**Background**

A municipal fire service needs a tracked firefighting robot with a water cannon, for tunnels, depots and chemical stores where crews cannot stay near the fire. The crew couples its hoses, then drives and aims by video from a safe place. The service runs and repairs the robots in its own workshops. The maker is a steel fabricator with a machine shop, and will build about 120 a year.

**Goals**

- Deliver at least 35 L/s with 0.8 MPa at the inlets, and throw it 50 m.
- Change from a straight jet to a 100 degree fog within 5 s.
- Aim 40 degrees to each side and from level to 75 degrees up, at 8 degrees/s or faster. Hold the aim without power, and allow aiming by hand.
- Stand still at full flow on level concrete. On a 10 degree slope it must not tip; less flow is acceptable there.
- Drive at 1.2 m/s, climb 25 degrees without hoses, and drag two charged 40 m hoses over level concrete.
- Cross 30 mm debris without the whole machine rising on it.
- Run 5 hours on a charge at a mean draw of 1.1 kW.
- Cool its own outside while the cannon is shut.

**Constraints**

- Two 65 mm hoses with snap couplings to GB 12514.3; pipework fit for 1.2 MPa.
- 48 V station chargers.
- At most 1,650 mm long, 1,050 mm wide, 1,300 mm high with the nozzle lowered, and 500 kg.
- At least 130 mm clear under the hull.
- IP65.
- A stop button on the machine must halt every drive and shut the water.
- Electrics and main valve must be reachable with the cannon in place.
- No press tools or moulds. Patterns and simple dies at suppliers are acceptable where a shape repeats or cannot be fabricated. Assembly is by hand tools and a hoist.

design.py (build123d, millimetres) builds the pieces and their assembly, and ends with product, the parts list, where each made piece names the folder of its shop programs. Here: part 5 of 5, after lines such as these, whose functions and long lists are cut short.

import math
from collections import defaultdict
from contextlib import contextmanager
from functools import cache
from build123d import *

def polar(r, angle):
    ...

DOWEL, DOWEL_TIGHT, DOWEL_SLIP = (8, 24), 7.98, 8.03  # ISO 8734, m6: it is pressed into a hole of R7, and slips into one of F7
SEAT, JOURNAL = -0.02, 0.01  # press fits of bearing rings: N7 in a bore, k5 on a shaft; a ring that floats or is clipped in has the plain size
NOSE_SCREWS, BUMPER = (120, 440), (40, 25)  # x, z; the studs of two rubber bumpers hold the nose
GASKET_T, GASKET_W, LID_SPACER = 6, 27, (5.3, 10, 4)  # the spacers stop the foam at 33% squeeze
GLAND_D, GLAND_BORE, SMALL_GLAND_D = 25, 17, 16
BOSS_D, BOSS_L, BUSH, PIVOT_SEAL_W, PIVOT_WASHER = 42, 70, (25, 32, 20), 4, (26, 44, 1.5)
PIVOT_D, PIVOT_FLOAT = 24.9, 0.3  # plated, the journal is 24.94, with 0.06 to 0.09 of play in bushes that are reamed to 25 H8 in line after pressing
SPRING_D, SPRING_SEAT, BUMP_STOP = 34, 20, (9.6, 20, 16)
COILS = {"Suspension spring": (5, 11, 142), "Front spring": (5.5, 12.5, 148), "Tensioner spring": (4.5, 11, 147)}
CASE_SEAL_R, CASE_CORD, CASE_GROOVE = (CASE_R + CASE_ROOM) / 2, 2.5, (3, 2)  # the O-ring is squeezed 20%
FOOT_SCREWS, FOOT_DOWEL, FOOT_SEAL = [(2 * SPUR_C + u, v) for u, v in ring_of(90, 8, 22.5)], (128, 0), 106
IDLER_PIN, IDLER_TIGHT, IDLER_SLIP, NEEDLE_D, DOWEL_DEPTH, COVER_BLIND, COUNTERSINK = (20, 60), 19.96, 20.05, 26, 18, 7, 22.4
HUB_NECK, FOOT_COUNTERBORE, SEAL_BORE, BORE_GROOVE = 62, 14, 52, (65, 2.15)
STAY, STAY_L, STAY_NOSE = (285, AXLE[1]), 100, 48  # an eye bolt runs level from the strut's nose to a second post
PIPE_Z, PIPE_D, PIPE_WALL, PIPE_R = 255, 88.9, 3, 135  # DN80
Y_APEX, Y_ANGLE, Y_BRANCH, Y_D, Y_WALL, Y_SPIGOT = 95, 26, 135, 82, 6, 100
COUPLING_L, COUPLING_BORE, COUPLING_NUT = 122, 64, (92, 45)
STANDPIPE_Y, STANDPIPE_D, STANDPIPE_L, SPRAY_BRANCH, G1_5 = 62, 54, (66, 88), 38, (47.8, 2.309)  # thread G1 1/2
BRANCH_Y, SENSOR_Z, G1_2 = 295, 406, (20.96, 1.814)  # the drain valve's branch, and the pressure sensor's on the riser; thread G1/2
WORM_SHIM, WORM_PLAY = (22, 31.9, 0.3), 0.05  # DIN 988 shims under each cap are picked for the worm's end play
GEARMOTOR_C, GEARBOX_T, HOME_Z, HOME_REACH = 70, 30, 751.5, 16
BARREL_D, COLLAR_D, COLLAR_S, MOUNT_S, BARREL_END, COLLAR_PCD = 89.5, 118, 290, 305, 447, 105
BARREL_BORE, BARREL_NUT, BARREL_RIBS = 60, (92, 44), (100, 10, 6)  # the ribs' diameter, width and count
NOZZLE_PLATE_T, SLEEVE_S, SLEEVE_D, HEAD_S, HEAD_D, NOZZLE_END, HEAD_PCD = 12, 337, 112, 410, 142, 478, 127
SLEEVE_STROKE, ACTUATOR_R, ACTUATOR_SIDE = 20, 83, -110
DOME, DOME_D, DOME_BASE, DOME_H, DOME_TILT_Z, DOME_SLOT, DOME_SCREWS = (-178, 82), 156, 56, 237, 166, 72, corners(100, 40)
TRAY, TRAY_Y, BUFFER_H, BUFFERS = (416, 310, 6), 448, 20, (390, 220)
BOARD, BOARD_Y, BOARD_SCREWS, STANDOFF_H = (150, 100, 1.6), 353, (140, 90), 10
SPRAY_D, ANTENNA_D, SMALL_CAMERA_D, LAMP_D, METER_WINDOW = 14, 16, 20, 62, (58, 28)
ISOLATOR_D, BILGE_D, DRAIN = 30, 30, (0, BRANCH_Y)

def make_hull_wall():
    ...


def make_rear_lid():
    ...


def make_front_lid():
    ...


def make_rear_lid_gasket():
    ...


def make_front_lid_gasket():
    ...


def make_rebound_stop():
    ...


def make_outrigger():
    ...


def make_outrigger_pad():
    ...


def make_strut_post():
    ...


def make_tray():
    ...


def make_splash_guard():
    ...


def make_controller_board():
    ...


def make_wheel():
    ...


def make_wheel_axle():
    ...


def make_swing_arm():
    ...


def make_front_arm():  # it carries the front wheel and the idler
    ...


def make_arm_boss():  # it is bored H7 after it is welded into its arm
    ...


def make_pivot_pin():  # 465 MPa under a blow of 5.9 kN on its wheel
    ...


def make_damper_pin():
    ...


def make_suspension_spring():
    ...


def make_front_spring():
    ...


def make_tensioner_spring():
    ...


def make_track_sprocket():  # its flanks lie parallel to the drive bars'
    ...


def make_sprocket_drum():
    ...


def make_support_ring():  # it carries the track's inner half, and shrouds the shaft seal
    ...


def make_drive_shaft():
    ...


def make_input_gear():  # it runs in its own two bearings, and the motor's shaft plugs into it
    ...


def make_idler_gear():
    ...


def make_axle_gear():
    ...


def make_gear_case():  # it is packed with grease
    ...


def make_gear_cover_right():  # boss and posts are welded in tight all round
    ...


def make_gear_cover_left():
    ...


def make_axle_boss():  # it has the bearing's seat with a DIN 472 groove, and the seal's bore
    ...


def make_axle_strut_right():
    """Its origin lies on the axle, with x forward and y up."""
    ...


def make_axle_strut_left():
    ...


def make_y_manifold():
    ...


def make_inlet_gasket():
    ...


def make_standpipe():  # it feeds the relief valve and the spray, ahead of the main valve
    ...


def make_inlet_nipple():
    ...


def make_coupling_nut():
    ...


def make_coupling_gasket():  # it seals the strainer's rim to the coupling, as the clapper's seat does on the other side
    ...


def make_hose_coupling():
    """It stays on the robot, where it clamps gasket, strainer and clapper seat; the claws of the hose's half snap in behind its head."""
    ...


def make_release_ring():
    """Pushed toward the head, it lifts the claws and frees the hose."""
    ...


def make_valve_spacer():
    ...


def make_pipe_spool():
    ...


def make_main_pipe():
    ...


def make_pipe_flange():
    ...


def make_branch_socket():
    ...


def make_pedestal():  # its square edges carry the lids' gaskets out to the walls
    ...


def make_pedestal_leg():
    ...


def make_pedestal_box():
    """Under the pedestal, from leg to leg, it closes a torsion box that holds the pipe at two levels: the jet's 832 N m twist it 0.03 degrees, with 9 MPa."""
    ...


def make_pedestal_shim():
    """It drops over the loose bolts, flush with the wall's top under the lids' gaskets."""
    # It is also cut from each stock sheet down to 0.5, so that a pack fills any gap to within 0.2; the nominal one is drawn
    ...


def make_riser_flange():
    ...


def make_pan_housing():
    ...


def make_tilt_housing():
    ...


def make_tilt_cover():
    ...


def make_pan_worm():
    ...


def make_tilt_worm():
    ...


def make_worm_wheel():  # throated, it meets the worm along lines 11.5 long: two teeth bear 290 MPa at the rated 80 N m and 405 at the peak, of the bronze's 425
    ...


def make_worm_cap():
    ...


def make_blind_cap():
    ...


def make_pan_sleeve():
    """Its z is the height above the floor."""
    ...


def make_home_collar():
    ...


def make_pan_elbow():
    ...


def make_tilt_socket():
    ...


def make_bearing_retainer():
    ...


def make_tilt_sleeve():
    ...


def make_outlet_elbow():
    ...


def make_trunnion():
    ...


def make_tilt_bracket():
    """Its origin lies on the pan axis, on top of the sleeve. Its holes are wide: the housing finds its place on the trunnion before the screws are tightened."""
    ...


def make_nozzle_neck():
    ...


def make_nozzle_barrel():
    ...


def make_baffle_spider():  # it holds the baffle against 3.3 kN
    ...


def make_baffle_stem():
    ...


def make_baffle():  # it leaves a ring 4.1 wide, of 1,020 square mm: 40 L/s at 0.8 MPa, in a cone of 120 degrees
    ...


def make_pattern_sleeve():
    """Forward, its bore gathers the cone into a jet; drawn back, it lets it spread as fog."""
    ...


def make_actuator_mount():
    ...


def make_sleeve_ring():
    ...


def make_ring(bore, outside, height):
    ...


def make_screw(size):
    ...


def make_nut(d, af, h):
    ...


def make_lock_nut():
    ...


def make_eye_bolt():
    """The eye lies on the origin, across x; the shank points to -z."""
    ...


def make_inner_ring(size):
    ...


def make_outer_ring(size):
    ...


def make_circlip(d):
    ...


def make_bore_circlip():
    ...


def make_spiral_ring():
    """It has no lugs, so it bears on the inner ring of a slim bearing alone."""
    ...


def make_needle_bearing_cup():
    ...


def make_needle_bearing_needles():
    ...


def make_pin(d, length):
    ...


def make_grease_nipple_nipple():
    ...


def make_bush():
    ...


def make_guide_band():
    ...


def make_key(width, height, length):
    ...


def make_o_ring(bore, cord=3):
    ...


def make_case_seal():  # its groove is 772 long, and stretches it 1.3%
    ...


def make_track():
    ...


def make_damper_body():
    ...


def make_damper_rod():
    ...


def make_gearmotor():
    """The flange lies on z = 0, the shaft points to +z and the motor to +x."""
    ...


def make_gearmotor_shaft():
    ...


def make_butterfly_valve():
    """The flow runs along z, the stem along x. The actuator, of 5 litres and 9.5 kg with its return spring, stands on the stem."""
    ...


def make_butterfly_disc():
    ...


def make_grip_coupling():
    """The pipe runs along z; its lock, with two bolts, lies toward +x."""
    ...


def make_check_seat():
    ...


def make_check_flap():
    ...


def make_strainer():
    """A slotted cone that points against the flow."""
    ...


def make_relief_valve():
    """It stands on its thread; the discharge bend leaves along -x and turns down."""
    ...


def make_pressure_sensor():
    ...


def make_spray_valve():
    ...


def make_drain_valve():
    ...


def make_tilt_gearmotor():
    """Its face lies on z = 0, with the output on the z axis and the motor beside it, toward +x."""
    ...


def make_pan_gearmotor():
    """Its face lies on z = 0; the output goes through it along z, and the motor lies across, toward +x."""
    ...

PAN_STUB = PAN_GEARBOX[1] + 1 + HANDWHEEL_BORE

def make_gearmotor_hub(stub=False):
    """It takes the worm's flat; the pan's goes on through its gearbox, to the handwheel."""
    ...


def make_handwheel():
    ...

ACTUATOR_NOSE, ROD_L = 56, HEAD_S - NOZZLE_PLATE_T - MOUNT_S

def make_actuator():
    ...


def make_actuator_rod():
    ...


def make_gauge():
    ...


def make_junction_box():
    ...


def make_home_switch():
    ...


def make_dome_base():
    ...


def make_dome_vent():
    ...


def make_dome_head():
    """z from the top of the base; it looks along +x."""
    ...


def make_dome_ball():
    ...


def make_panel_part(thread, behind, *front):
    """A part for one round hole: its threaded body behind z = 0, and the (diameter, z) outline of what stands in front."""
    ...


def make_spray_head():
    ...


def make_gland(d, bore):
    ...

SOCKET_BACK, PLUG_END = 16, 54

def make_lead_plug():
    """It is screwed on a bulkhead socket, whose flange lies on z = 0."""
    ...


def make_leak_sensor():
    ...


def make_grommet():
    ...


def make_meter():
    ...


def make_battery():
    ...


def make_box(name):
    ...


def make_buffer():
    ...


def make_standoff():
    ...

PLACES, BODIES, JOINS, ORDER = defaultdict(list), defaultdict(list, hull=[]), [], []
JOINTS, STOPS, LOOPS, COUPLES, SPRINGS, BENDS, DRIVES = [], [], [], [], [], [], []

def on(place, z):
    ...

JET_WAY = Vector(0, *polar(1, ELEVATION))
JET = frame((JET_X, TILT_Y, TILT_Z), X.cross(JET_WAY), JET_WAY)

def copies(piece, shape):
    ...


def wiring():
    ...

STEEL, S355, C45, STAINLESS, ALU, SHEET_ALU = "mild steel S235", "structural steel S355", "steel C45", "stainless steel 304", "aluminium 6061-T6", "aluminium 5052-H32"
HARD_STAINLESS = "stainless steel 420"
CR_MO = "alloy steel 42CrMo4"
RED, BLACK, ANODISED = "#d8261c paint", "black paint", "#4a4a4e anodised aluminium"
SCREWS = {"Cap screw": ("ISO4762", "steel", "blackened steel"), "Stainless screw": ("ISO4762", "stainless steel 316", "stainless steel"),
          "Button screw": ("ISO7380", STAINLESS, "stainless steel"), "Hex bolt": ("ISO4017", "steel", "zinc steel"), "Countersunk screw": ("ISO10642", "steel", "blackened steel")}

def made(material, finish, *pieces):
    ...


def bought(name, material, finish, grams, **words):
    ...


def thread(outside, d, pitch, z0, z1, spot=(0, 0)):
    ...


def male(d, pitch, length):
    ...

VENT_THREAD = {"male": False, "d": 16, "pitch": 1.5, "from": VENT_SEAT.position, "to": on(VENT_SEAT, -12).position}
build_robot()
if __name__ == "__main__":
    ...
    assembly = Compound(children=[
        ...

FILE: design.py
        *copies("Strut post", make_strut_post()),  # Strut post
        *copies("Outrigger", make_outrigger()),  # Outrigger
        *copies("Outrigger pad", make_outrigger_pad()),  # Outrigger pad
        *copies("Damper pin", make_damper_pin()),  # Damper pin
        *copies("Arm boss", make_arm_boss()),  # Arm boss
        *copies("Axle strut left", make_axle_strut_left()),  # Axle strut left
        *copies("Axle strut right", make_axle_strut_right()),  # Axle strut right
        *copies("Track sprocket", make_track_sprocket()),  # Track sprocket
        *copies("Hull wall", make_hull_wall()),  # Hull wall
        *copies("Swing arm", make_swing_arm()),  # Swing arm
        *copies("Wheel axle", make_wheel_axle()),  # Wheel axle
        *copies("Pivot pin", make_pivot_pin()),  # Pivot pin
        *copies("Front arm", make_front_arm()),  # Front arm
        *copies("Rebound stop", make_rebound_stop()),  # Rebound stop
        *copies("Drive shaft", make_drive_shaft()),  # Drive shaft
        *copies("Suspension spring", make_suspension_spring()),  # Suspension spring
        *copies("Front spring", make_front_spring()),  # Front spring
        *copies("Tensioner spring", make_tensioner_spring()),  # Tensioner spring
        *copies("Wheel", make_wheel()),  # Wheel
        *copies("Gear case", make_gear_case()),  # Gear case
        *copies("Gear cover left", make_gear_cover_left()),  # Gear cover left
        *copies("Gear cover right", make_gear_cover_right()),  # Gear cover right
        *copies("Axle boss", make_axle_boss()),  # Axle boss
        *copies("Input gear", make_input_gear()),  # Input gear
        *copies("Idler gear", make_idler_gear()),  # Idler gear
        *copies("Axle gear", make_axle_gear()),  # Axle gear
        *copies("Support ring", make_support_ring()),  # Support ring
        *copies("Sprocket drum", make_sprocket_drum()),  # Sprocket drum
        *copies("Rear lid", make_rear_lid()),  # Rear lid
        *copies("Rear lid gasket", make_rear_lid_gasket()),  # Rear lid gasket
        *copies("Front lid", make_front_lid()),  # Front lid
        *copies("Front lid gasket", make_front_lid_gasket()),  # Front lid gasket
        *copies("Inlet gasket", make_inlet_gasket()),  # Inlet gasket
        *copies("Coupling gasket", make_coupling_gasket()),  # Coupling gasket
        *copies("Tray", make_tray()),  # Tray
        *copies("Splash guard", make_splash_guard()),  # Splash guard
        *copies("Controller board", make_controller_board()),  # Controller board
        *copies("Main pipe", make_main_pipe()),  # Main pipe
        *copies("Pipe spool", make_pipe_spool()),  # Pipe spool
        *copies("Pipe flange", make_pipe_flange()),  # Pipe flange
        *copies("Pedestal", make_pedestal()),  # Pedestal
        *copies("Pedestal leg", make_pedestal_leg()),  # Pedestal leg
        *copies("Pedestal box", make_pedestal_box()),  # Pedestal box
        *copies("Pedestal shim", make_pedestal_shim()),  # Pedestal shim
        *copies("Valve spacer", make_valve_spacer()),  # Valve spacer
        *copies("Branch socket", make_branch_socket()),  # Branch socket
        *copies("Y manifold", make_y_manifold()),  # Y manifold
        *copies("Standpipe", make_standpipe()),  # Standpipe
        *copies("Inlet nipple", make_inlet_nipple()),  # Inlet nipple
        *copies("Baffle spider", make_baffle_spider()),  # Baffle spider
        *copies("Baffle stem", make_baffle_stem()),  # Baffle stem
        *copies("Baffle", make_baffle()),  # Baffle
        *copies("Home collar", make_home_collar()),  # Home collar
        *copies("Pan worm", make_pan_worm()),  # Pan worm
        *copies("Tilt worm", make_tilt_worm()),  # Tilt worm
        *copies("Bearing retainer", make_bearing_retainer()),  # Bearing retainer
        *copies("Pan sleeve", make_pan_sleeve()),  # Pan sleeve
        *copies("Pan elbow", make_pan_elbow()),  # Pan elbow
        *copies("Tilt socket", make_tilt_socket()),  # Tilt socket
        *copies("Tilt sleeve", make_tilt_sleeve()),  # Tilt sleeve
        *copies("Outlet elbow", make_outlet_elbow()),  # Outlet elbow
        *copies("Trunnion", make_trunnion()),  # Trunnion
        *copies("Nozzle neck", make_nozzle_neck()),  # Nozzle neck
        *copies("Tilt bracket", make_tilt_bracket()),  # Tilt bracket
        *copies("Riser flange", make_riser_flange()),  # Riser flange
        *copies("Hose coupling", make_hose_coupling()),  # Hose coupling
        *copies("Coupling nut", make_coupling_nut()),  # Coupling nut
        *copies("Release ring", make_release_ring()),  # Release ring
        *copies("Pan housing", make_pan_housing()),  # Pan housing
        *copies("Tilt housing", make_tilt_housing()),  # Tilt housing
        *copies("Tilt cover", make_tilt_cover()),  # Tilt cover
        *copies("Worm cap", make_worm_cap()),  # Worm cap
        *copies("Blind cap", make_blind_cap()),  # Blind cap
        *copies("Sleeve ring", make_sleeve_ring()),  # Sleeve ring
        *copies("Nozzle barrel", make_nozzle_barrel()),  # Nozzle barrel
        *copies("Pattern sleeve", make_pattern_sleeve()),  # Pattern sleeve
        *copies("Actuator mount", make_actuator_mount()),  # Actuator mount
        *copies("Worm wheel", make_worm_wheel()),  # Worm wheel
        *copies("Track", make_track()),  # Track
        *copies("Damper body", make_damper_body()),  # Damper body
        *copies("Damper rod", make_damper_rod()),  # Damper rod
        *copies("Bump stop", make_ring(*BUMP_STOP)),  # Bump stop
        *copies("Gearmotor", make_gearmotor()),  # Gearmotor
        *copies("Gearmotor shaft", make_gearmotor_shaft()),  # Gearmotor shaft
        *copies("Bearing 6004 inner ring", make_inner_ring("6004")),  # Bearing 6004 inner ring
        *copies("Bearing 6004 outer ring", make_outer_ring("6004")),  # Bearing 6004 outer ring
        *copies("Bearing 6005 inner ring", make_inner_ring("6005")),  # Bearing 6005 inner ring
        *copies("Bearing 6005 outer ring", make_outer_ring("6005")),  # Bearing 6005 outer ring
        *copies("Bearing 7201 inner ring", make_inner_ring("7201")),  # Bearing 7201 inner ring
        *copies("Bearing 7201 outer ring", make_outer_ring("7201")),  # Bearing 7201 outer ring
        *copies("Worm shim", make_ring(*WORM_SHIM)),  # Worm shim
        *copies("Bearing 6206 inner ring", make_inner_ring("6206")),  # Bearing 6206 inner ring
        *copies("Bearing 6206 outer ring", make_outer_ring("6206")),  # Bearing 6206 outer ring
        *copies("Bearing 61816 inner ring", make_inner_ring("61816")),  # Bearing 61816 inner ring
        *copies("Bearing 61816 outer ring", make_outer_ring("61816")),  # Bearing 61816 outer ring
        *copies("Bearing 61909 inner ring", make_inner_ring("61909")),  # Bearing 61909 inner ring
        *copies("Bearing 61909 outer ring", make_outer_ring("61909")),  # Bearing 61909 outer ring
        *copies("Bearing four-point inner ring", make_inner_ring("four-point")),  # Bearing four-point inner ring
        *copies("Bearing four-point outer ring", make_outer_ring("four-point")),  # Bearing four-point outer ring
        *copies("Needle bearing cup", make_needle_bearing_cup()),  # Needle bearing cup
        *copies("Needle bearing needles", make_needle_bearing_needles()),  # Needle bearing needles
        *copies("Thrust washer", make_ring(IDLER_PIN[0] + 0.1, 35, 1)),  # Thrust washer
        *copies("Idler pin", make_pin(*IDLER_PIN)),  # Idler pin
        *copies("Dowel", make_pin(DOWEL[0] + JOURNAL, DOWEL[1])),  # Dowel
        *copies("Grease nipple", make_grease_nipple_nipple()),  # Grease nipple
        *copies("Pivot bush", make_bush()),  # Pivot bush
        *copies("Pivot seal", make_ring(PIVOT_D, BUSH[1], PIVOT_SEAL_W)),  # Pivot seal
        *copies("Pivot washer", make_ring(*PIVOT_WASHER)),  # Pivot washer
        *copies("Shaft seal", make_ring(35, SEAL_BORE, 7)),  # Shaft seal
        *copies("Circlip 16", make_circlip(16)),  # Circlip 16
        *copies("Circlip 20", make_circlip(20)),  # Circlip 20
        *copies("Circlip 25", make_circlip(25)),  # Circlip 25
        *copies("Circlip 35", make_circlip(35)),  # Circlip 35
        *copies("Circlip 45", make_circlip(45)),  # Circlip 45
        *copies("Circlip 80", make_circlip(80)),  # Circlip 80
        *copies("Spiral ring 80", make_spiral_ring()),  # Spiral ring 80
        *copies("Bore circlip 62", make_bore_circlip()),  # Bore circlip 62
        *copies("Key 8x7x25", make_key(8, 7, 25)),  # Key 8x7x25
        *copies("O-ring 75", make_o_ring(75)),  # O-ring 75
        *copies("O-ring 85", make_o_ring(85)),  # O-ring 85
        *copies("Guide band", make_guide_band()),  # Guide band
        *copies("Nozzle gasket", make_ring(BARREL_BORE, 77, 3)),  # Nozzle gasket
        *copies("Water valve", make_butterfly_valve()),  # Water valve
        *copies("Water valve disc", make_butterfly_disc()),  # Water valve disc
        *copies("Grip coupling", make_grip_coupling()),  # Grip coupling
        *copies("Relief valve", make_relief_valve()),  # Relief valve
        *copies("Pressure sensor", make_pressure_sensor()),  # Pressure sensor
        *copies("Strainer", make_strainer()),  # Strainer
        *copies("Check valve seat", make_check_seat()),  # Check valve seat
        *copies("Check valve flap", make_check_flap()),  # Check valve flap
        *copies("Spray valve", make_spray_valve()),  # Spray valve
        *copies("Drain valve", make_drain_valve()),  # Drain valve
        *copies("Spray head", make_spray_head()),  # Spray head
        *copies("Tilt gearmotor", make_tilt_gearmotor()),  # Tilt gearmotor
        *copies("Tilt gearmotor hub", make_gearmotor_hub()),  # Tilt gearmotor hub
        *copies("Pan gearmotor", make_pan_gearmotor()),  # Pan gearmotor
        *copies("Pan gearmotor hub", make_gearmotor_hub(stub=True)),  # Pan gearmotor hub
        *copies("Nozzle actuator", make_actuator()),  # Nozzle actuator
        *copies("Nozzle actuator rod", make_actuator_rod()),  # Nozzle actuator rod
        *copies("Handwheel", make_handwheel()),  # Handwheel
        *copies("Pressure gauge", make_gauge()),  # Pressure gauge
        *copies("Junction box", make_junction_box()),  # Junction box
        *copies("Home switch", make_home_switch()),  # Home switch
        *copies("Dome base", make_dome_base()),  # Dome base
        *copies("Dome head", make_dome_head()),  # Dome head
        *copies("Dome ball", make_dome_ball()),  # Dome ball
        *copies("Dome vent", make_dome_vent()),  # Dome vent
        *copies("Rear camera", make_panel_part(SMALL_CAMERA_D, 25, (26, 0), (26, 30, 2))),  # Rear camera
        *copies("Front camera", make_panel_part(SMALL_CAMERA_D, 45, (26, 0), (26, 4, 1))),  # Front camera
        *copies("Lamp", make_panel_part(LAMP_D, 45, (74, 0), (74, 8, 2))),  # Lamp
        *copies("Antenna", make_panel_part(ANTENNA_D, 14, (24, 0), (24, 22, 2), (14, 22), (14, 48), (3, 56), (3, 220))),  # Antenna
        *copies("Stop button", make_panel_part(22, 45, (29.5, 0), (29.5, 11), (18, 11), (18, 16), (30, 16), (30, 26, 3))),  # Stop button
        *copies("Power button", make_panel_part(19, 35, (22, 0), (22, 2, 0.8))),  # Power button
        *copies("Charge meter", make_meter()),  # Charge meter
        *copies("Isolator", make_panel_part(ISOLATOR_D, 36, (48, 0), (48, 10), (34, 10), (34, 32, 3))),  # Isolator
        *copies("Charge socket", make_panel_part(ISOLATOR_D, 30, (42, 0), (42, 22, 2))),  # Charge socket
        *copies("Cable gland", make_gland(GLAND_D, GLAND_BORE)),  # Cable gland
        *copies("Small gland", make_gland(SMALL_GLAND_D, 5)),  # Small gland
        *copies("Bulkhead socket", make_panel_part(GLAND_D, SOCKET_BACK, (33, 0), (33, 4), (24, 4), (24, 16))),  # Bulkhead socket
        *copies("Lead plug", make_lead_plug()),  # Lead plug
        *copies("Leak sensor", make_leak_sensor()),  # Leak sensor
        *copies("Battery", make_battery()),  # Battery
        *copies("Motor driver", make_box("Motor driver")),  # Motor driver
        *copies("Monitor driver", make_box("Monitor driver")),  # Monitor driver
        *copies("Inclinometer", make_box("Inclinometer")),  # Inclinometer
        *copies("Contactor", make_box("Contactor")),  # Contactor
        *copies("Converter 24 V", make_box("Converter 24 V")),  # Converter 24 V
        *copies("Converter 12 V", make_box("Converter 12 V")),  # Converter 12 V
        *copies("Fuse holder", make_box("Fuse holder")),  # Fuse holder
        *copies("Radio", make_box("Radio")),  # Radio
        *copies("Rubber buffer", make_buffer()),  # Rubber buffer
        *copies("Nose bumper", make_panel_part(8, 12, (BUMPER[0], 0), (*BUMPER, 4))),  # Nose bumper
        *copies("Standoff", make_standoff()),  # Standoff
        *copies("Panel nut M14", make_nut(14, 17, 2.5)),  # Panel nut M14
        *copies("Panel nut M16", make_nut(16, 19, 2.8)),  # Panel nut M16
        *copies("Panel nut M19", make_nut(19, 22, 3)),  # Panel nut M19
        *copies("Panel nut M20", make_nut(20, 24, 3)),  # Panel nut M20
        *copies("Panel nut M22", make_nut(22, 27, 3)),  # Panel nut M22
        *copies("Panel nut M25", make_nut(25, 30, 3.5)),  # Panel nut M25
        *copies("Panel nut M30", make_nut(30, 36, 4)),  # Panel nut M30
        *copies("Panel nut M62", make_nut(62, 70, 6)),  # Panel nut M62
        *copies("Nut M10", make_nut(10, 16, 8.4)),  # Nut M10
        *copies("Nut M12", make_nut(12, 18, 10.8)),  # Nut M12
        *copies("Nut M16", make_nut(16, 24, 14.8)),  # Nut M16
        *copies("Washer M6", make_ring(6.4, 12, 1.6)),  # Washer M6
        *copies("Washer M8", make_ring(8.4, 16, 1.6)),  # Washer M8
        *copies("Washer M16", make_ring(17, 40, 6)),  # Washer M16
        *copies("Washer M10", make_ring(10.5, 25, 4)),  # Washer M10
        *copies("Lock nut M10", make_lock_nut()),  # Lock nut M10
        *copies("Eye bolt", make_eye_bolt()),  # Eye bolt
        *copies("Lid spacer", make_ring(*LID_SPACER)),  # Lid spacer
        *copies("Case seal", make_case_seal()),  # Case seal
        *copies("Foot seal", make_o_ring(FOOT_SEAL, CASE_CORD)),  # Foot seal
        *copies("Worm seal", make_ring(10, 22, 7)),  # Worm seal
        *copies("Drain washer", make_ring(13, 40, 8)),  # Drain washer
        *copies("Bilge drain", make_panel_part(BILGE_D, 10, (38, 0), (38, 5, 1))),  # Bilge drain
        *copies("Grommet", make_grommet()),  # Grommet
        *copies("Button screw M3x6", make_screw("ISO7380 M3x6")),  # Button screw M3x6
        *copies("Button screw M4x10", make_screw("ISO7380 M4x10")),  # Button screw M4x10
        *copies("Button screw M5x16", make_screw("ISO7380 M5x16")),  # Button screw M5x16
        *copies("Button screw M6x8", make_screw("ISO7380 M6x8")),  # Button screw M6x8
        *copies("Button screw M6x12", make_screw("ISO7380 M6x12")),  # Button screw M6x12
        *copies("Button screw M6x16", make_screw("ISO7380 M6x16")),  # Button screw M6x16
        *copies("Button screw M6x20", make_screw("ISO7380 M6x20")),  # Button screw M6x20
        *copies("Button screw M8x10", make_screw("ISO7380 M8x10")),  # Button screw M8x10
        *copies("Cap screw M4x12", make_screw("ISO4762 M4x12")),  # Cap screw M4x12
        *copies("Cap screw M4x16", make_screw("ISO4762 M4x16")),  # Cap screw M4x16
        *copies("Cap screw M4x25", make_screw("ISO4762 M4x25")),  # Cap screw M4x25
        *copies("Cap screw M4x40", make_screw("ISO4762 M4x40")),  # Cap screw M4x40

        *copies("Cap screw M5x8", make_screw("ISO4762 M5x8")),  # Cap screw M5x8
        *copies("Cap screw M5x20", make_screw("ISO4762 M5x20")),  # Cap screw M5x20
        *copies("Cap screw M5x25", make_screw("ISO4762 M5x25")),  # Cap screw M5x25
        *copies("Cap screw M6x12", make_screw("ISO4762 M6x12")),  # Cap screw M6x12
        *copies("Cap screw M6x20", make_screw("ISO4762 M6x20")),  # Cap screw M6x20
        *copies("Cap screw M6x45", make_screw("ISO4762 M6x45")),  # Cap screw M6x45
        *copies("Cap screw M8x20", make_screw("ISO4762 M8x20")),  # Cap screw M8x20
        *copies("Cap screw M8x35", make_screw("ISO4762 M8x35")),  # Cap screw M8x35
        *copies("Cap screw M8x55", make_screw("ISO4762 M8x55")),  # Cap screw M8x55
        *copies("Cap screw M10x25", make_screw("ISO4762 M10x25")),  # Cap screw M10x25
        *copies("Countersunk screw M10x25", make_screw("ISO10642 M10x25")),  # Countersunk screw M10x25
        *copies("Hex bolt M6x20", make_screw("ISO4017 M6x20")),  # Hex bolt M6x20
        *copies("Hex bolt M8x12", make_screw("ISO4017 M8x12")),  # Hex bolt M8x12
        *copies("Hex bolt M8x20", make_screw("ISO4017 M8x20")),  # Hex bolt M8x20
        *copies("Hex bolt M10x35", make_screw("ISO4017 M10x35")),  # Hex bolt M10x35
        *copies("Hex bolt M12x90", make_screw("ISO4017 M12x90")),  # Hex bolt M12x90
        *copies("Hex bolt M16x150", make_screw("ISO4017 M16x150")),  # Hex bolt M16x150
        *copies("Stainless screw M8x25", make_screw("ISO4762 M8x25")),  # Stainless screw M8x25
        *copies("Stainless screw M8x40", make_screw("ISO4762 M8x40")),  # Stainless screw M8x40
    ])

    product = {
        "name": "Tracked firefighting robot with water monitor",
        "yearly": 120,
        "pieces": {
            **made(STEEL, RED, "Rear deck", "Rear panel", "Rear side left", "Rear side right", "Tail corner left", "Tail corner right", "Inlet housing", "Inlet face", "Tower side",
                   "Tower front", "Tower cap", "Hood", "Brow", "Brow cheek", "Front shoulder left", "Front shoulder right", "Front side left", "Front side right",
                   "Side plate", "Side rim"),
            **made(STEEL, BLACK, "Hull tub", "Front rim", "Rim strip", "Tow bar", "Nose bracket", "Battery rail", "Tray ledge", "Shell post", "Tension block",
                   "Strut post", "Outrigger", "Outrigger pad", "Arm boss", "Axle strut left", "Axle strut right"),
            **made(S355, BLACK, "Hull wall", "Swing arm", "Front arm", "Damper pin", "Rebound stop", "Track sprocket", "Gear cover left", "Gear cover right", "Axle boss"),
            **made(CR_MO, BLACK, "Wheel axle"),
            **made(CR_MO, "steel", "Input gear", "Idler gear", "Axle gear"),
            **made(HARD_STAINLESS, "stainless steel", "Pan worm", "Tilt worm"),
            **made(CR_MO, "chrome", "Pivot pin"),
            **made(C45, "blackened steel", "Drive shaft"),
            **made("spring steel", BLACK, *COILS),
            **made(ALU, "aluminium", "Wheel", "Hose coupling", "Coupling nut", "Release ring", "Tilt housing", "Tilt cover", "Worm cap", "Blind cap"),
            **made(ALU, ANODISED, "Gear case", "Support ring", "Nozzle barrel", "Pattern sleeve", "Actuator mount"),
            **made("acetal (POM)", "#e8e2cf plastic", "Sprocket drum"),
            **made(SHEET_ALU, "aluminium", "Rear lid", "Front lid", "Tray", "Splash guard"),
            **made("foam", "black rubber", "Rear lid gasket", "Front lid gasket"),
            **made("silicone", "black rubber", "Inlet gasket"),
            **made("rubber EPDM", "black rubber", "Coupling gasket"),
            **made("FR4", "green plastic", "Controller board"),
            **made(STAINLESS, "stainless steel", "Main pipe", "Pipe spool", "Pipe flange", "Pedestal", "Pedestal leg", "Pedestal box", "Pedestal shim", "Valve spacer", "Branch socket", "Y manifold",
                   "Standpipe", "Inlet nipple", "Baffle spider", "Baffle stem", "Baffle", "Home collar", "Bearing retainer"),
            **made(STAINLESS, RED, "Pan sleeve", "Pan elbow", "Tilt socket", "Tilt sleeve", "Outlet elbow", "Trunnion", "Nozzle neck", "Tilt bracket", "Riser flange", "Deck filler"),
            **made(ALU, RED, "Pan housing"),
            **made(ALU, "white paint", "Sleeve ring"),
            **made("phosphor bronze", "bronze", "Worm wheel"),
            "Track": bought("steel-corded rubber track 150 x 60 x 45", "rubber NR", "black rubber", 11500),
            "Damper body": bought("coil-over damper 168 long, 33 stroke, with steel end stops and PTFE-lined 16 mm eyes for 12 kN", "steel", "zinc steel", 330),
            "Damper rod": bought("coil-over damper 168 long, 33 stroke, with steel end stops and PTFE-lined 16 mm eyes for 12 kN", "steel", "chrome", 140),
            "Bump stop": bought("polyurethane bump stop 20 x 16, 90 Shore A, for a 10 mm damper rod", "TPU", "black rubber", 5),
            "Gearmotor": bought("right-angle gearbox motor 48 V 2 kW brushless, 20:1, with encoder and 24 V spring brake", "aluminium", "black paint", 14500),
            "Gearmotor shaft": bought("right-angle gearbox motor 48 V 2 kW brushless, 20:1, with encoder and 24 V spring brake", "steel", "steel", 770),
            "Bearing 6004 inner ring": {"bought": "BEARING 6004"},
            "Bearing 6004 outer ring": {"bought": "BEARING 6004"},
            "Bearing 6005 inner ring": {"bought": "BEARING 6005"},
            "Bearing 6005 outer ring": {"bought": "BEARING 6005"},
            "Bearing 7201 inner ring": bought("angular contact ball bearing 7201-B-2RS, 12 x 32 x 10", "bearing steel", "steel", 12),
            "Bearing 7201 outer ring": bought("angular contact ball bearing 7201-B-2RS, 12 x 32 x 10", "bearing steel", "steel", 25),
            "Worm shim": bought("shim washer DIN 988, 22 x 32 x 0.3, picked from 0.1 to 0.8 at assembly", "steel", "steel", 1),
            "Bearing 6206 inner ring": bought("ball bearing 6206-2RS, 30 x 62 x 16", "bearing steel", "steel", 70),
            "Bearing 6206 outer ring": bought("ball bearing 6206-2RS, 30 x 62 x 16", "bearing steel", "steel", 130),
            "Bearing 61816 inner ring": bought("sealed thin section bearing 61816-2RS, 80 x 100 x 10, radial, 15 kN", "bearing steel", "steel", 60),
            "Bearing 61816 outer ring": bought("sealed thin section bearing 61816-2RS, 80 x 100 x 10, radial, 15 kN", "bearing steel", "steel", 90),
            "Bearing 61909 inner ring": bought("ball bearing 61909-2RS, 45 x 68 x 12", "bearing steel", "steel", 50),
            "Bearing 61909 outer ring": bought("ball bearing 61909-2RS, 45 x 68 x 12", "bearing steel", "steel", 85),
            "Bearing four-point inner ring": bought("sealed stainless thin section bearing 80 x 96 x 8, four-point, 7.6 kN radial and 19 kN thrust", "stainless steel 420", "steel", 40),
            "Bearing four-point outer ring": bought("sealed stainless thin section bearing 80 x 96 x 8, four-point, 7.6 kN radial and 19 kN thrust", "stainless steel 420", "steel", 70),
            "Needle bearing cup": bought("drawn cup needle bearing HK2020, 20 x 26 x 20", "bearing steel", "steel", 13.2),
            "Needle bearing needles": bought("drawn cup needle bearing HK2020, 20 x 26 x 20", "bearing steel", "steel", 10.8),
            "Thrust washer": bought("hardened thrust washer AS 2035, 20 x 35 x 1", "bearing steel", "steel", 5),
            "Idler pin": bought("hardened and ground pin 20 h6 x 60, 60 HRC", "bearing steel", "steel", 147),
            "Dowel": bought("hardened dowel pin 8 m6 x 24, steel, ISO 8734", "hardened steel, 60 HRC", "steel", 9.5),
            "Grease nipple": bought("grease nipple M6, DIN 71412 A, straight", "steel", "zinc steel", 3.1, threads=[male(6, 1, 5.5)]),
            "Pivot bush": bought("bronze bush ISO 4379, 25 x 32 x 20, with grease grooves", "phosphor bronze", "bronze", 55),
            "Pivot seal": bought("NBR grease and wiper seal for a 25 shaft in a 32 bore, 4 wide", "rubber NBR", "black rubber", 2.3),
            "Pivot washer": bought("polymer thrust washer 26 x 44 x 1.5", "acetal (POM)", "dark grey plastic", 2.1),
            "Shaft seal": bought("double-lip NBR shaft seal for a 35 shaft in a 52 bore, 7 wide", "rubber NBR", "black rubber", 18),
            "Circlip 16": bought("shaft circlip DIN 471 16 x 1, groove 15.2 x 1.1", "spring steel", "blackened steel", 0.7),
            "Circlip 20": bought("shaft circlip DIN 471 20 x 1.2, groove 19 x 1.3", "spring steel", "blackened steel", 1.3),
            "Circlip 25": bought("shaft circlip DIN 471 25 x 1.2, groove 23.9 x 1.3", "spring steel", "blackened steel", 1.9),
            "Circlip 35": bought("shaft circlip DIN 471 35 x 1.5, groove 33 x 1.6", "spring steel", "blackened steel", 4.1),
            "Circlip 45": bought("shaft circlip DIN 471 45 x 1.75, groove 42.5 x 1.85", "spring steel", "blackened steel", 7.2),
            "Circlip 80": bought("shaft circlip DIN 471 80 x 2.5, groove 76.5 x 2.65", "spring steel", "blackened steel", 27),
            "Spiral ring 80": bought("stainless spiral retaining ring for an 80 shaft, groove 76.5 x 2.65", "spring steel", "stainless steel", 23),
            "Bore circlip 62": bought("bore circlip DIN 472 62 x 2, groove 65 x 2.15", "spring steel", "blackened steel", 11),
            "Key 8x7x25": bought("parallel key DIN6885 A 8 x 7 x 25, steel C45", "steel C45", "steel", 10),
            "O-ring 75": {"bought": "ORING 75x3"},
            "O-ring 85": {"bought": "ORING 85x3"},
            "Guide band": bought("split PTFE guide ring 9.5 x 2.5, ISO 10766, for a 90 bore", "PTFE", "dark grey plastic", 14),
            "Nozzle gasket": bought("swivel gasket for 2 1/2 inch NH hose thread", "rubber EPDM", "black rubber", 5),
            "Water valve": bought("wafer butterfly valve 3 inch, class 150, EPDM liner, short neck, centring lugs, with 24 V 30 W modulating actuator, 50 N m, IP67, whose spring shuts it", "aluminium", "blue paint", 10900),
            "Water valve disc": bought("wafer butterfly valve 3 inch, class 150, EPDM liner, short neck, centring lugs, with 24 V 30 W modulating actuator, 50 N m, IP67, whose spring shuts it", "stainless steel 316", "stainless steel", 380),
            "Grip coupling": bought("axially restrained pipe clamp coupling for 88.9 tube, EPDM lip seal, 16 bar", "stainless steel 304", "stainless steel", 1500),
            "Relief valve": bought("pressure relief valve G1 1/2 with discharge bend, set to 8.5 bar, 30 L/s", "aluminium", "black paint", 1900, threads=[thread(False, *G1_5, 0, STANDPIPE_L[1] - STANDPIPE_L[0] + 2)]),
            "Pressure sensor": bought("pressure transmitter G1/2, 16 bar, 24 V, 4 to 20 mA", "stainless steel 304", "stainless steel", 120, threads=[male(*G1_2, 14)]),
            "Strainer": bought("cone strainer DN65 with 3 mm slots", "stainless steel 304", "stainless steel", 45),
            "Check valve seat": bought("clapper check valve insert DN65 with EPDM bonded to its clapper and both faces of its rim", "brass", "brass", 140),
            "Check valve flap": bought("clapper check valve insert DN65 with EPDM bonded to its clapper and both faces of its rim", "brass", "brass", 56),
            "Spray valve": bought("solenoid valve G1/2, 24 V 8 W, 16 bar, IP67, with four push-in ports", "brass", "brass", 420, threads=[male(*G1_2, 14)]),
            "Drain valve": bought("automatic drain valve G1/2, shuts at 0.3 bar", "brass", "brass", 110, threads=[male(*G1_2, 14)]),
            "Spray head": bought("bulkhead mist nozzle M14, 2 L/min", "stainless steel 304", "stainless steel", 48, threads=[male(SPRAY_D, 1, 22)]),
            "Tilt gearmotor": bought("spur gearbox motor 24 V 90 W, 240 rpm, IP67, with plug and multi-turn absolute encoder", "aluminium", "black paint", 1900),
            "Tilt gearmotor hub": bought("spur gearbox motor 24 V 90 W, 240 rpm, IP67, with plug and multi-turn absolute encoder", "steel", "steel", 30),
            "Pan gearmotor": bought("hypoid gearbox motor 24 V 90 W, 240 rpm, IP67, with plug, multi-turn absolute encoder and through shaft", "aluminium", "black paint", 1900),
            "Pan gearmotor hub": bought("hypoid gearbox motor 24 V 90 W, 240 rpm, IP67, with plug, multi-turn absolute encoder and through shaft", "stainless steel 304", "stainless steel", 60, threads=[thread(False, 4, 0.7, -PAN_STUB, 10 - PAN_STUB)]),
            "Nozzle actuator": bought("linear actuator 24 V 36 W, 400 N, 20 stroke, IP67, with end switches", "aluminium", "dark grey paint", 380, threads=[thread(True, 20, 1.5, 0, 20)]),
            "Nozzle actuator rod": bought("linear actuator 24 V 36 W, 400 N, 20 stroke, IP67, with end switches", "stainless steel 304", "stainless steel", 70, threads=[thread(False, 6, 1, ROD_L, ROD_L - 14)]),
            "Handwheel": bought("lobed solid handwheel 88, bore 10 with flat", "PA6-GF30", "dark grey plastic", 110),
            "Pressure gauge": bought("glycerine-filled 16 bar manometer, 39 across, on a G1/8 stem", "stainless steel 304", "stainless steel", 70, threads=[male(9.73, 0.907, 10)]),
            "Junction box": bought("round junction box 70, IP67, with terminals, a plug and two glands", "aluminium", "black paint", 160),
            "Home switch": bought("inductive switch M12 x 1, 24 V, 4 mm, 55 long, with plug", "brass", "nickel", 35, threads=[male(12, 1, HOME_REACH)]),
            "Dome base": bought("pan and tilt dome camera with thermal imager, slip ring and stepper actuators, 12 V 30 W, IP67", "aluminium", "black paint", 1500, threads=[thread(False, 6, 1, 0, 14, spot) for spot in DOME_SCREWS] + [VENT_THREAD]),
            "Dome head": bought("pan and tilt dome camera with thermal imager, slip ring and stepper actuators, 12 V 30 W, IP67", "aluminium", "black paint", 1900),
            "Dome ball": bought("pan and tilt dome camera with thermal imager, slip ring and stepper actuators, 12 V 30 W, IP67", "aluminium", "black paint", 1100),
            "Dome vent": bought("pressure vent M16", "stainless steel 304", "stainless steel", 35, threads=[male(16, 1.5, 10)]),
            "Rear camera": bought("bullet camera M20, 12 V 2 W, IP68", "aluminium", "black paint", 60, threads=[male(SMALL_CAMERA_D, 1.5, 25)]),
            "Front camera": bought("flush camera M20, 12 V 2 W, IP68", "aluminium", "black paint", 60, threads=[male(SMALL_CAMERA_D, 1.5, 25)]),
            "Lamp": bought("flush LED work lamp M62, 24 V 18 W, IP68", "aluminium", "clear", 260, threads=[male(LAMP_D, 1.5, 45)]),
            "Antenna": bought("whip antenna 1.4 GHz on an M16 panel mount", "stainless steel 304", "dark grey paint", 75, threads=[male(ANTENNA_D, 1.5, 14)]),
            "Stop button": bought("emergency stop button 22 mm, low 30 mm head, twist release, 2 NC, 24 V 6 A", "PA6", "red plastic", 45, threads=[male(22, 1.5, 20)]),
            "Power button": bought("latching push button 19 mm, 60 V 3 A, IP67", "stainless steel 304", "stainless steel", 28, threads=[male(19, 1, 18)]),
            "Charge meter": bought("snap-in charge display 24 V 0.2 W with serial input, IP65", "ABS", "black plastic", 22),
            "Isolator": bought("battery isolator switch 60 V 200 A, M30, IP67", "PA6", "red plastic", 190, threads=[male(ISOLATOR_D, 1.5, 20)]),
            "Charge socket": bought("charging socket with cap, 60 V 30 A, M30, IP67", "PA6", "black plastic", 60, threads=[male(ISOLATOR_D, 1.5, 20)]),
            "Cable gland": bought("cable gland M25 with multi-hole insert", "brass", "nickel", 62, threads=[male(GLAND_D, 1.5, 10)]),
            "Small gland": bought("cable gland M16, IP68", "brass", "nickel", 30, threads=[male(SMALL_GLAND_D, 1.5, 10)]),
            "Bulkhead socket": bought("hybrid panel socket M25, 12 pins and 2 coaxial, 60 V 8 A, IP68", "brass", "nickel", 70, threads=[male(GLAND_D, 1.5, SOCKET_BACK), thread(True, 24, 1.5, 5, 16)]),
            "Lead plug": bought("hybrid cable plug with screw ring, 12 pins and 2 coaxial, 60 V 8 A, IP68", "brass", "nickel", 95, threads=[thread(False, 24, 1.5, 5, 16)]),
            "Leak sensor": bought("self-adhesive water leak sensor 24 V 0.2 W", "ABS", "black plastic", 15),
            "Battery": bought("LiFePO4 battery 48 V 120 Ah with protection board, thermistors, 250 A fuse, fused charging port and two lifting eyes", "steel", "dark grey paint", 58000),
            "Motor driver": bought("brushless motor driver 48 V 120 A, CAN, with brake output, IP67", "aluminium", "aluminium", 950),
            "Monitor driver": bought("two-channel DC motor driver 60 V 2 x 15 A, CAN, with its own fuse and inputs for encoders and home switches, IP67", "aluminium", "aluminium", 330),
            "Inclinometer": bought("two-axis inclinometer 24 V 0.5 W, CAN, IP67", "aluminium", "aluminium", 90),
            "Contactor": bought("sealed contactor 250 A with precharge, 24 V coil", "PA6", "black plastic", 430),
            "Converter 24 V": bought("potted DC converter 48 V to 24 V 240 W, with remote on and off", "aluminium", "aluminium", 450),
            "Converter 12 V": bought("potted DC converter 48 V to 12 V 120 W, with remote on and off", "aluminium", "aluminium", 260),
            "Fuse holder": bought("fuse holder with 200 A main and 20 A auxiliary fuses", "PA6", "black plastic", 150),
            "Radio": bought("radio and video link with video switch, 12 V 15 W", "aluminium", "aluminium", 280),
            "Rubber buffer": bought("rubber buffer 20 x 20, M6 stud and M6 socket", "rubber NR", "black rubber", 16, threads=[male(6, 1, 10), thread(False, 6, 1, BUFFER_H, BUFFER_H - 8)]),
            "Nose bumper": bought("rubber buffer 40 x 25 with M8 stud", "rubber NR", "black rubber", 55, threads=[male(8, 1.25, 12)]),
            "Standoff": bought("brass board pillar M3, 10 high, with stud", "brass", "brass", 2, threads=[male(3, 0.5, 6), thread(False, 3, 0.5, STANDOFF_H, STANDOFF_H - 6)]),
            "Panel nut M14": bought("thin panel nut M14x1, hexagon 17, 2.5 thick, brass", "brass", "nickel", 2.0, threads=[thread(False, 14, 1, 0, 2.5)]),
            "Panel nut M16": bought("thin panel nut M16x1.5, hexagon 19, 2.8 thick, brass", "brass", "nickel", 2.7, threads=[thread(False, 16, 1.5, 0, 2.8)]),
            "Panel nut M19": bought("thin panel nut M19x1, hexagon 22, 3 thick, brass", "brass", "nickel", 3.5, threads=[thread(False, 19, 1, 0, 3)]),
            "Panel nut M20": bought("thin panel nut M20x1.5, hexagon 24, 3 thick, brass", "brass", "nickel", 4.7, threads=[thread(False, 20, 1.5, 0, 3)]),
            "Panel nut M22": bought("thin panel nut M22x1.5, hexagon 27, 3 thick, brass", "brass", "nickel", 6.4, threads=[thread(False, 22, 1.5, 0, 3)]),
            "Panel nut M25": bought("thin panel nut M25x1.5, hexagon 30, 3.5 thick, brass", "brass", "nickel", 8.6, threads=[thread(False, 25, 1.5, 0, 3.5)]),
            "Panel nut M30": bought("thin panel nut M30x1.5, hexagon 36, 4 thick, brass", "brass", "nickel", 14.1, threads=[thread(False, 30, 1.5, 0, 4)]),
            "Panel nut M62": bought("thin panel nut M62x1.5, hexagon 70, 6 thick, brass", "brass", "nickel", 62.5, threads=[thread(False, 62, 1.5, 0, 6)]),
            "Nut M10": {"bought": "ISO4032 M10"},
            "Nut M12": {"bought": "ISO4032 M12"},
            "Nut M16": {"bought": "ISO4032 M16"},
            "Washer M6": {"bought": "ISO7089 M6"},
            "Washer M8": {"bought": "ISO7089 M8"},
            "Washer M16": bought("heavy washer DIN 7349, 17 x 40 x 6", "steel", "zinc steel", 48),
            "Washer M10": bought("heavy washer DIN 7349, 10.5 x 25 x 4", "steel", "zinc steel", 13),
            "Lock nut M10": {"bought": "ISO7040 M10"},
            "Eye bolt": bought("swing bolt DIN 444 B, M10 x 100", "steel", "zinc steel", 78, threads=[thread(True, 10, 1.5, -STAY_L, 26 - STAY_L)]),
            "Lid spacer": bought("spacer sleeve 5.3 x 10 x 4", "aluminium", "aluminium", 0.6),
            "Case seal": bought("O-ring of 240 bore and 2.5 cord, laid in a three-lobed groove", "rubber NBR", "black rubber", 4.7),
            "Foot seal": {"bought": "ORING 106x2.5"},
            "Worm seal": bought("double-lip NBR shaft seal for a 10 shaft in a 22 bore, 7 wide", "rubber NBR", "black rubber", 4.6),
            "Drain washer": bought("self-adhesive closed-cell sealing washer 13 x 40 x 8", "foam", "black rubber", 1.5),
            "Bilge drain": bought("one-way breather drain M30, IP66", "brass", "nickel", 70, threads=[male(BILGE_D, 1.5, 10)]),
            "Grommet": bought("EPDM grommet with a bore of 19, for a hole of 25 in 2 mm sheet", "rubber EPDM", "black rubber", 3, flexible=True),
            **{piece: {"bought": piece.replace(kind, standard), "material": material, "finish": finish}
               for piece in PLACES for kind, (standard, material, finish) in SCREWS.items() if piece.startswith(kind)},
        },
        "bodies": BODIES,
        # Every screw without a lock nut is set with medium threadlocker, which also seals tapped through holes. Flange sealant lies under the pins and bolt heads
        #   on the hull's walls, on the pedestal's shims, and under the caps, covers and gearmotors of the monitor. Neither is listed as a join
        "joins": JOINS,
        "joints": JOINTS,
        "stops": STOPS,
        "loops": LOOPS,
        "couples": COUPLES,
        "springs": SPRINGS,
        "bends": BENDS,
        "drives": DRIVES,
        "order": ORDER,
        "tools": [{"on": "Nozzle barrel-1", "at": on(JET, NOZZLE_END).position, "payload_kg": 2}],  # the water that the outlet holds
        # Rails: 48 V from the fused battery, through isolator, 200 A fuse and contactor to the two track drivers, on 35 mm2 and 16 mm2 leads, and to the monitor's driver; it floats from the hull.
        #   Behind a 20 A fuse, 24 V 10 A from its converter to the controller board, which draws 5.1 A with everything on, and 12 V 10 A to the radio and the three cameras.
        # Each track motor (47 A rated, held to 95 A), its brake and its encoder hang on that side's driver: one power and one signal cable. CAN links drivers and inclinometer to the board.
        # The monitor's driver gives pan and tilt 24 V (5 A, 10 A peak each). Their encoders are absolute, so a turned handwheel loses nothing; the home switches only check them.
        # The board's bridge feeds the nozzle (1.5 A), and its switched outputs the water valve (1.3 A), the contactor's coil, the spray valve and the lamps; each branch has its fuse.
        #   The radio's serial line brings the commands, and another line feeds the charge meter. Water on the leak sensor shuts the valve.
        # The isolator is the main switch; the power button turns both converters on and off, and with them everything else.
        # The stop button feeds the contactor's coil, the nozzle's bridge and the water valve: it cuts all these drives, the brakes close, and the valve's spring shuts off the jet.
        "cables": wiring(),
        "show": [{"move": {"left drive": 360, "right drive": 360, "camera pan": 160}, "seconds": 2},
                 {"move": {"pan": 40, "tilt": -25, "camera pan": 200, "camera tilt": 25}, "seconds": 1.5},
                 {"move": {"water valve": 90, "left check flap": 60, "right check flap": 60, "nozzle": -SLEEVE_STROKE}, "seconds": 0.8},
                 {"move": {"pan": -40, "tilt": 25, "camera pan": 150}, "seconds": 2}],
        "spec": {
            "size": [1460, 950, 1310],
            "grams": 400000,
            "volts": 48, "watts": 1100, "run_hours": 5, "ip": 65,
            #   On a slope the board throttles the water valve, by pressure sensor, inclinometer and elevation, to 80% of what would tip.
            "loads": [{"on": "Nozzle barrel-1", "newtons": 1800, "way": -JET_WAY, "at": on(JET, BARREL_END).position}, {"in": "Main pipe-1", "bar": 12}],
            "flows": [{"of": "water", "bar": 8, "in": Vector(0, Y_APEX, PIPE_Z) + polar(Y_BRANCH + COUPLING_L, -90 - Y_ANGLE), "out": on(JET, NOZZLE_END - 5).position,
                       "open": {"water valve": 90, "left check flap": 60}, "shut": {"water valve": 0}, "bore": 4}],  # the width of the ring round the baffle
        },
    }
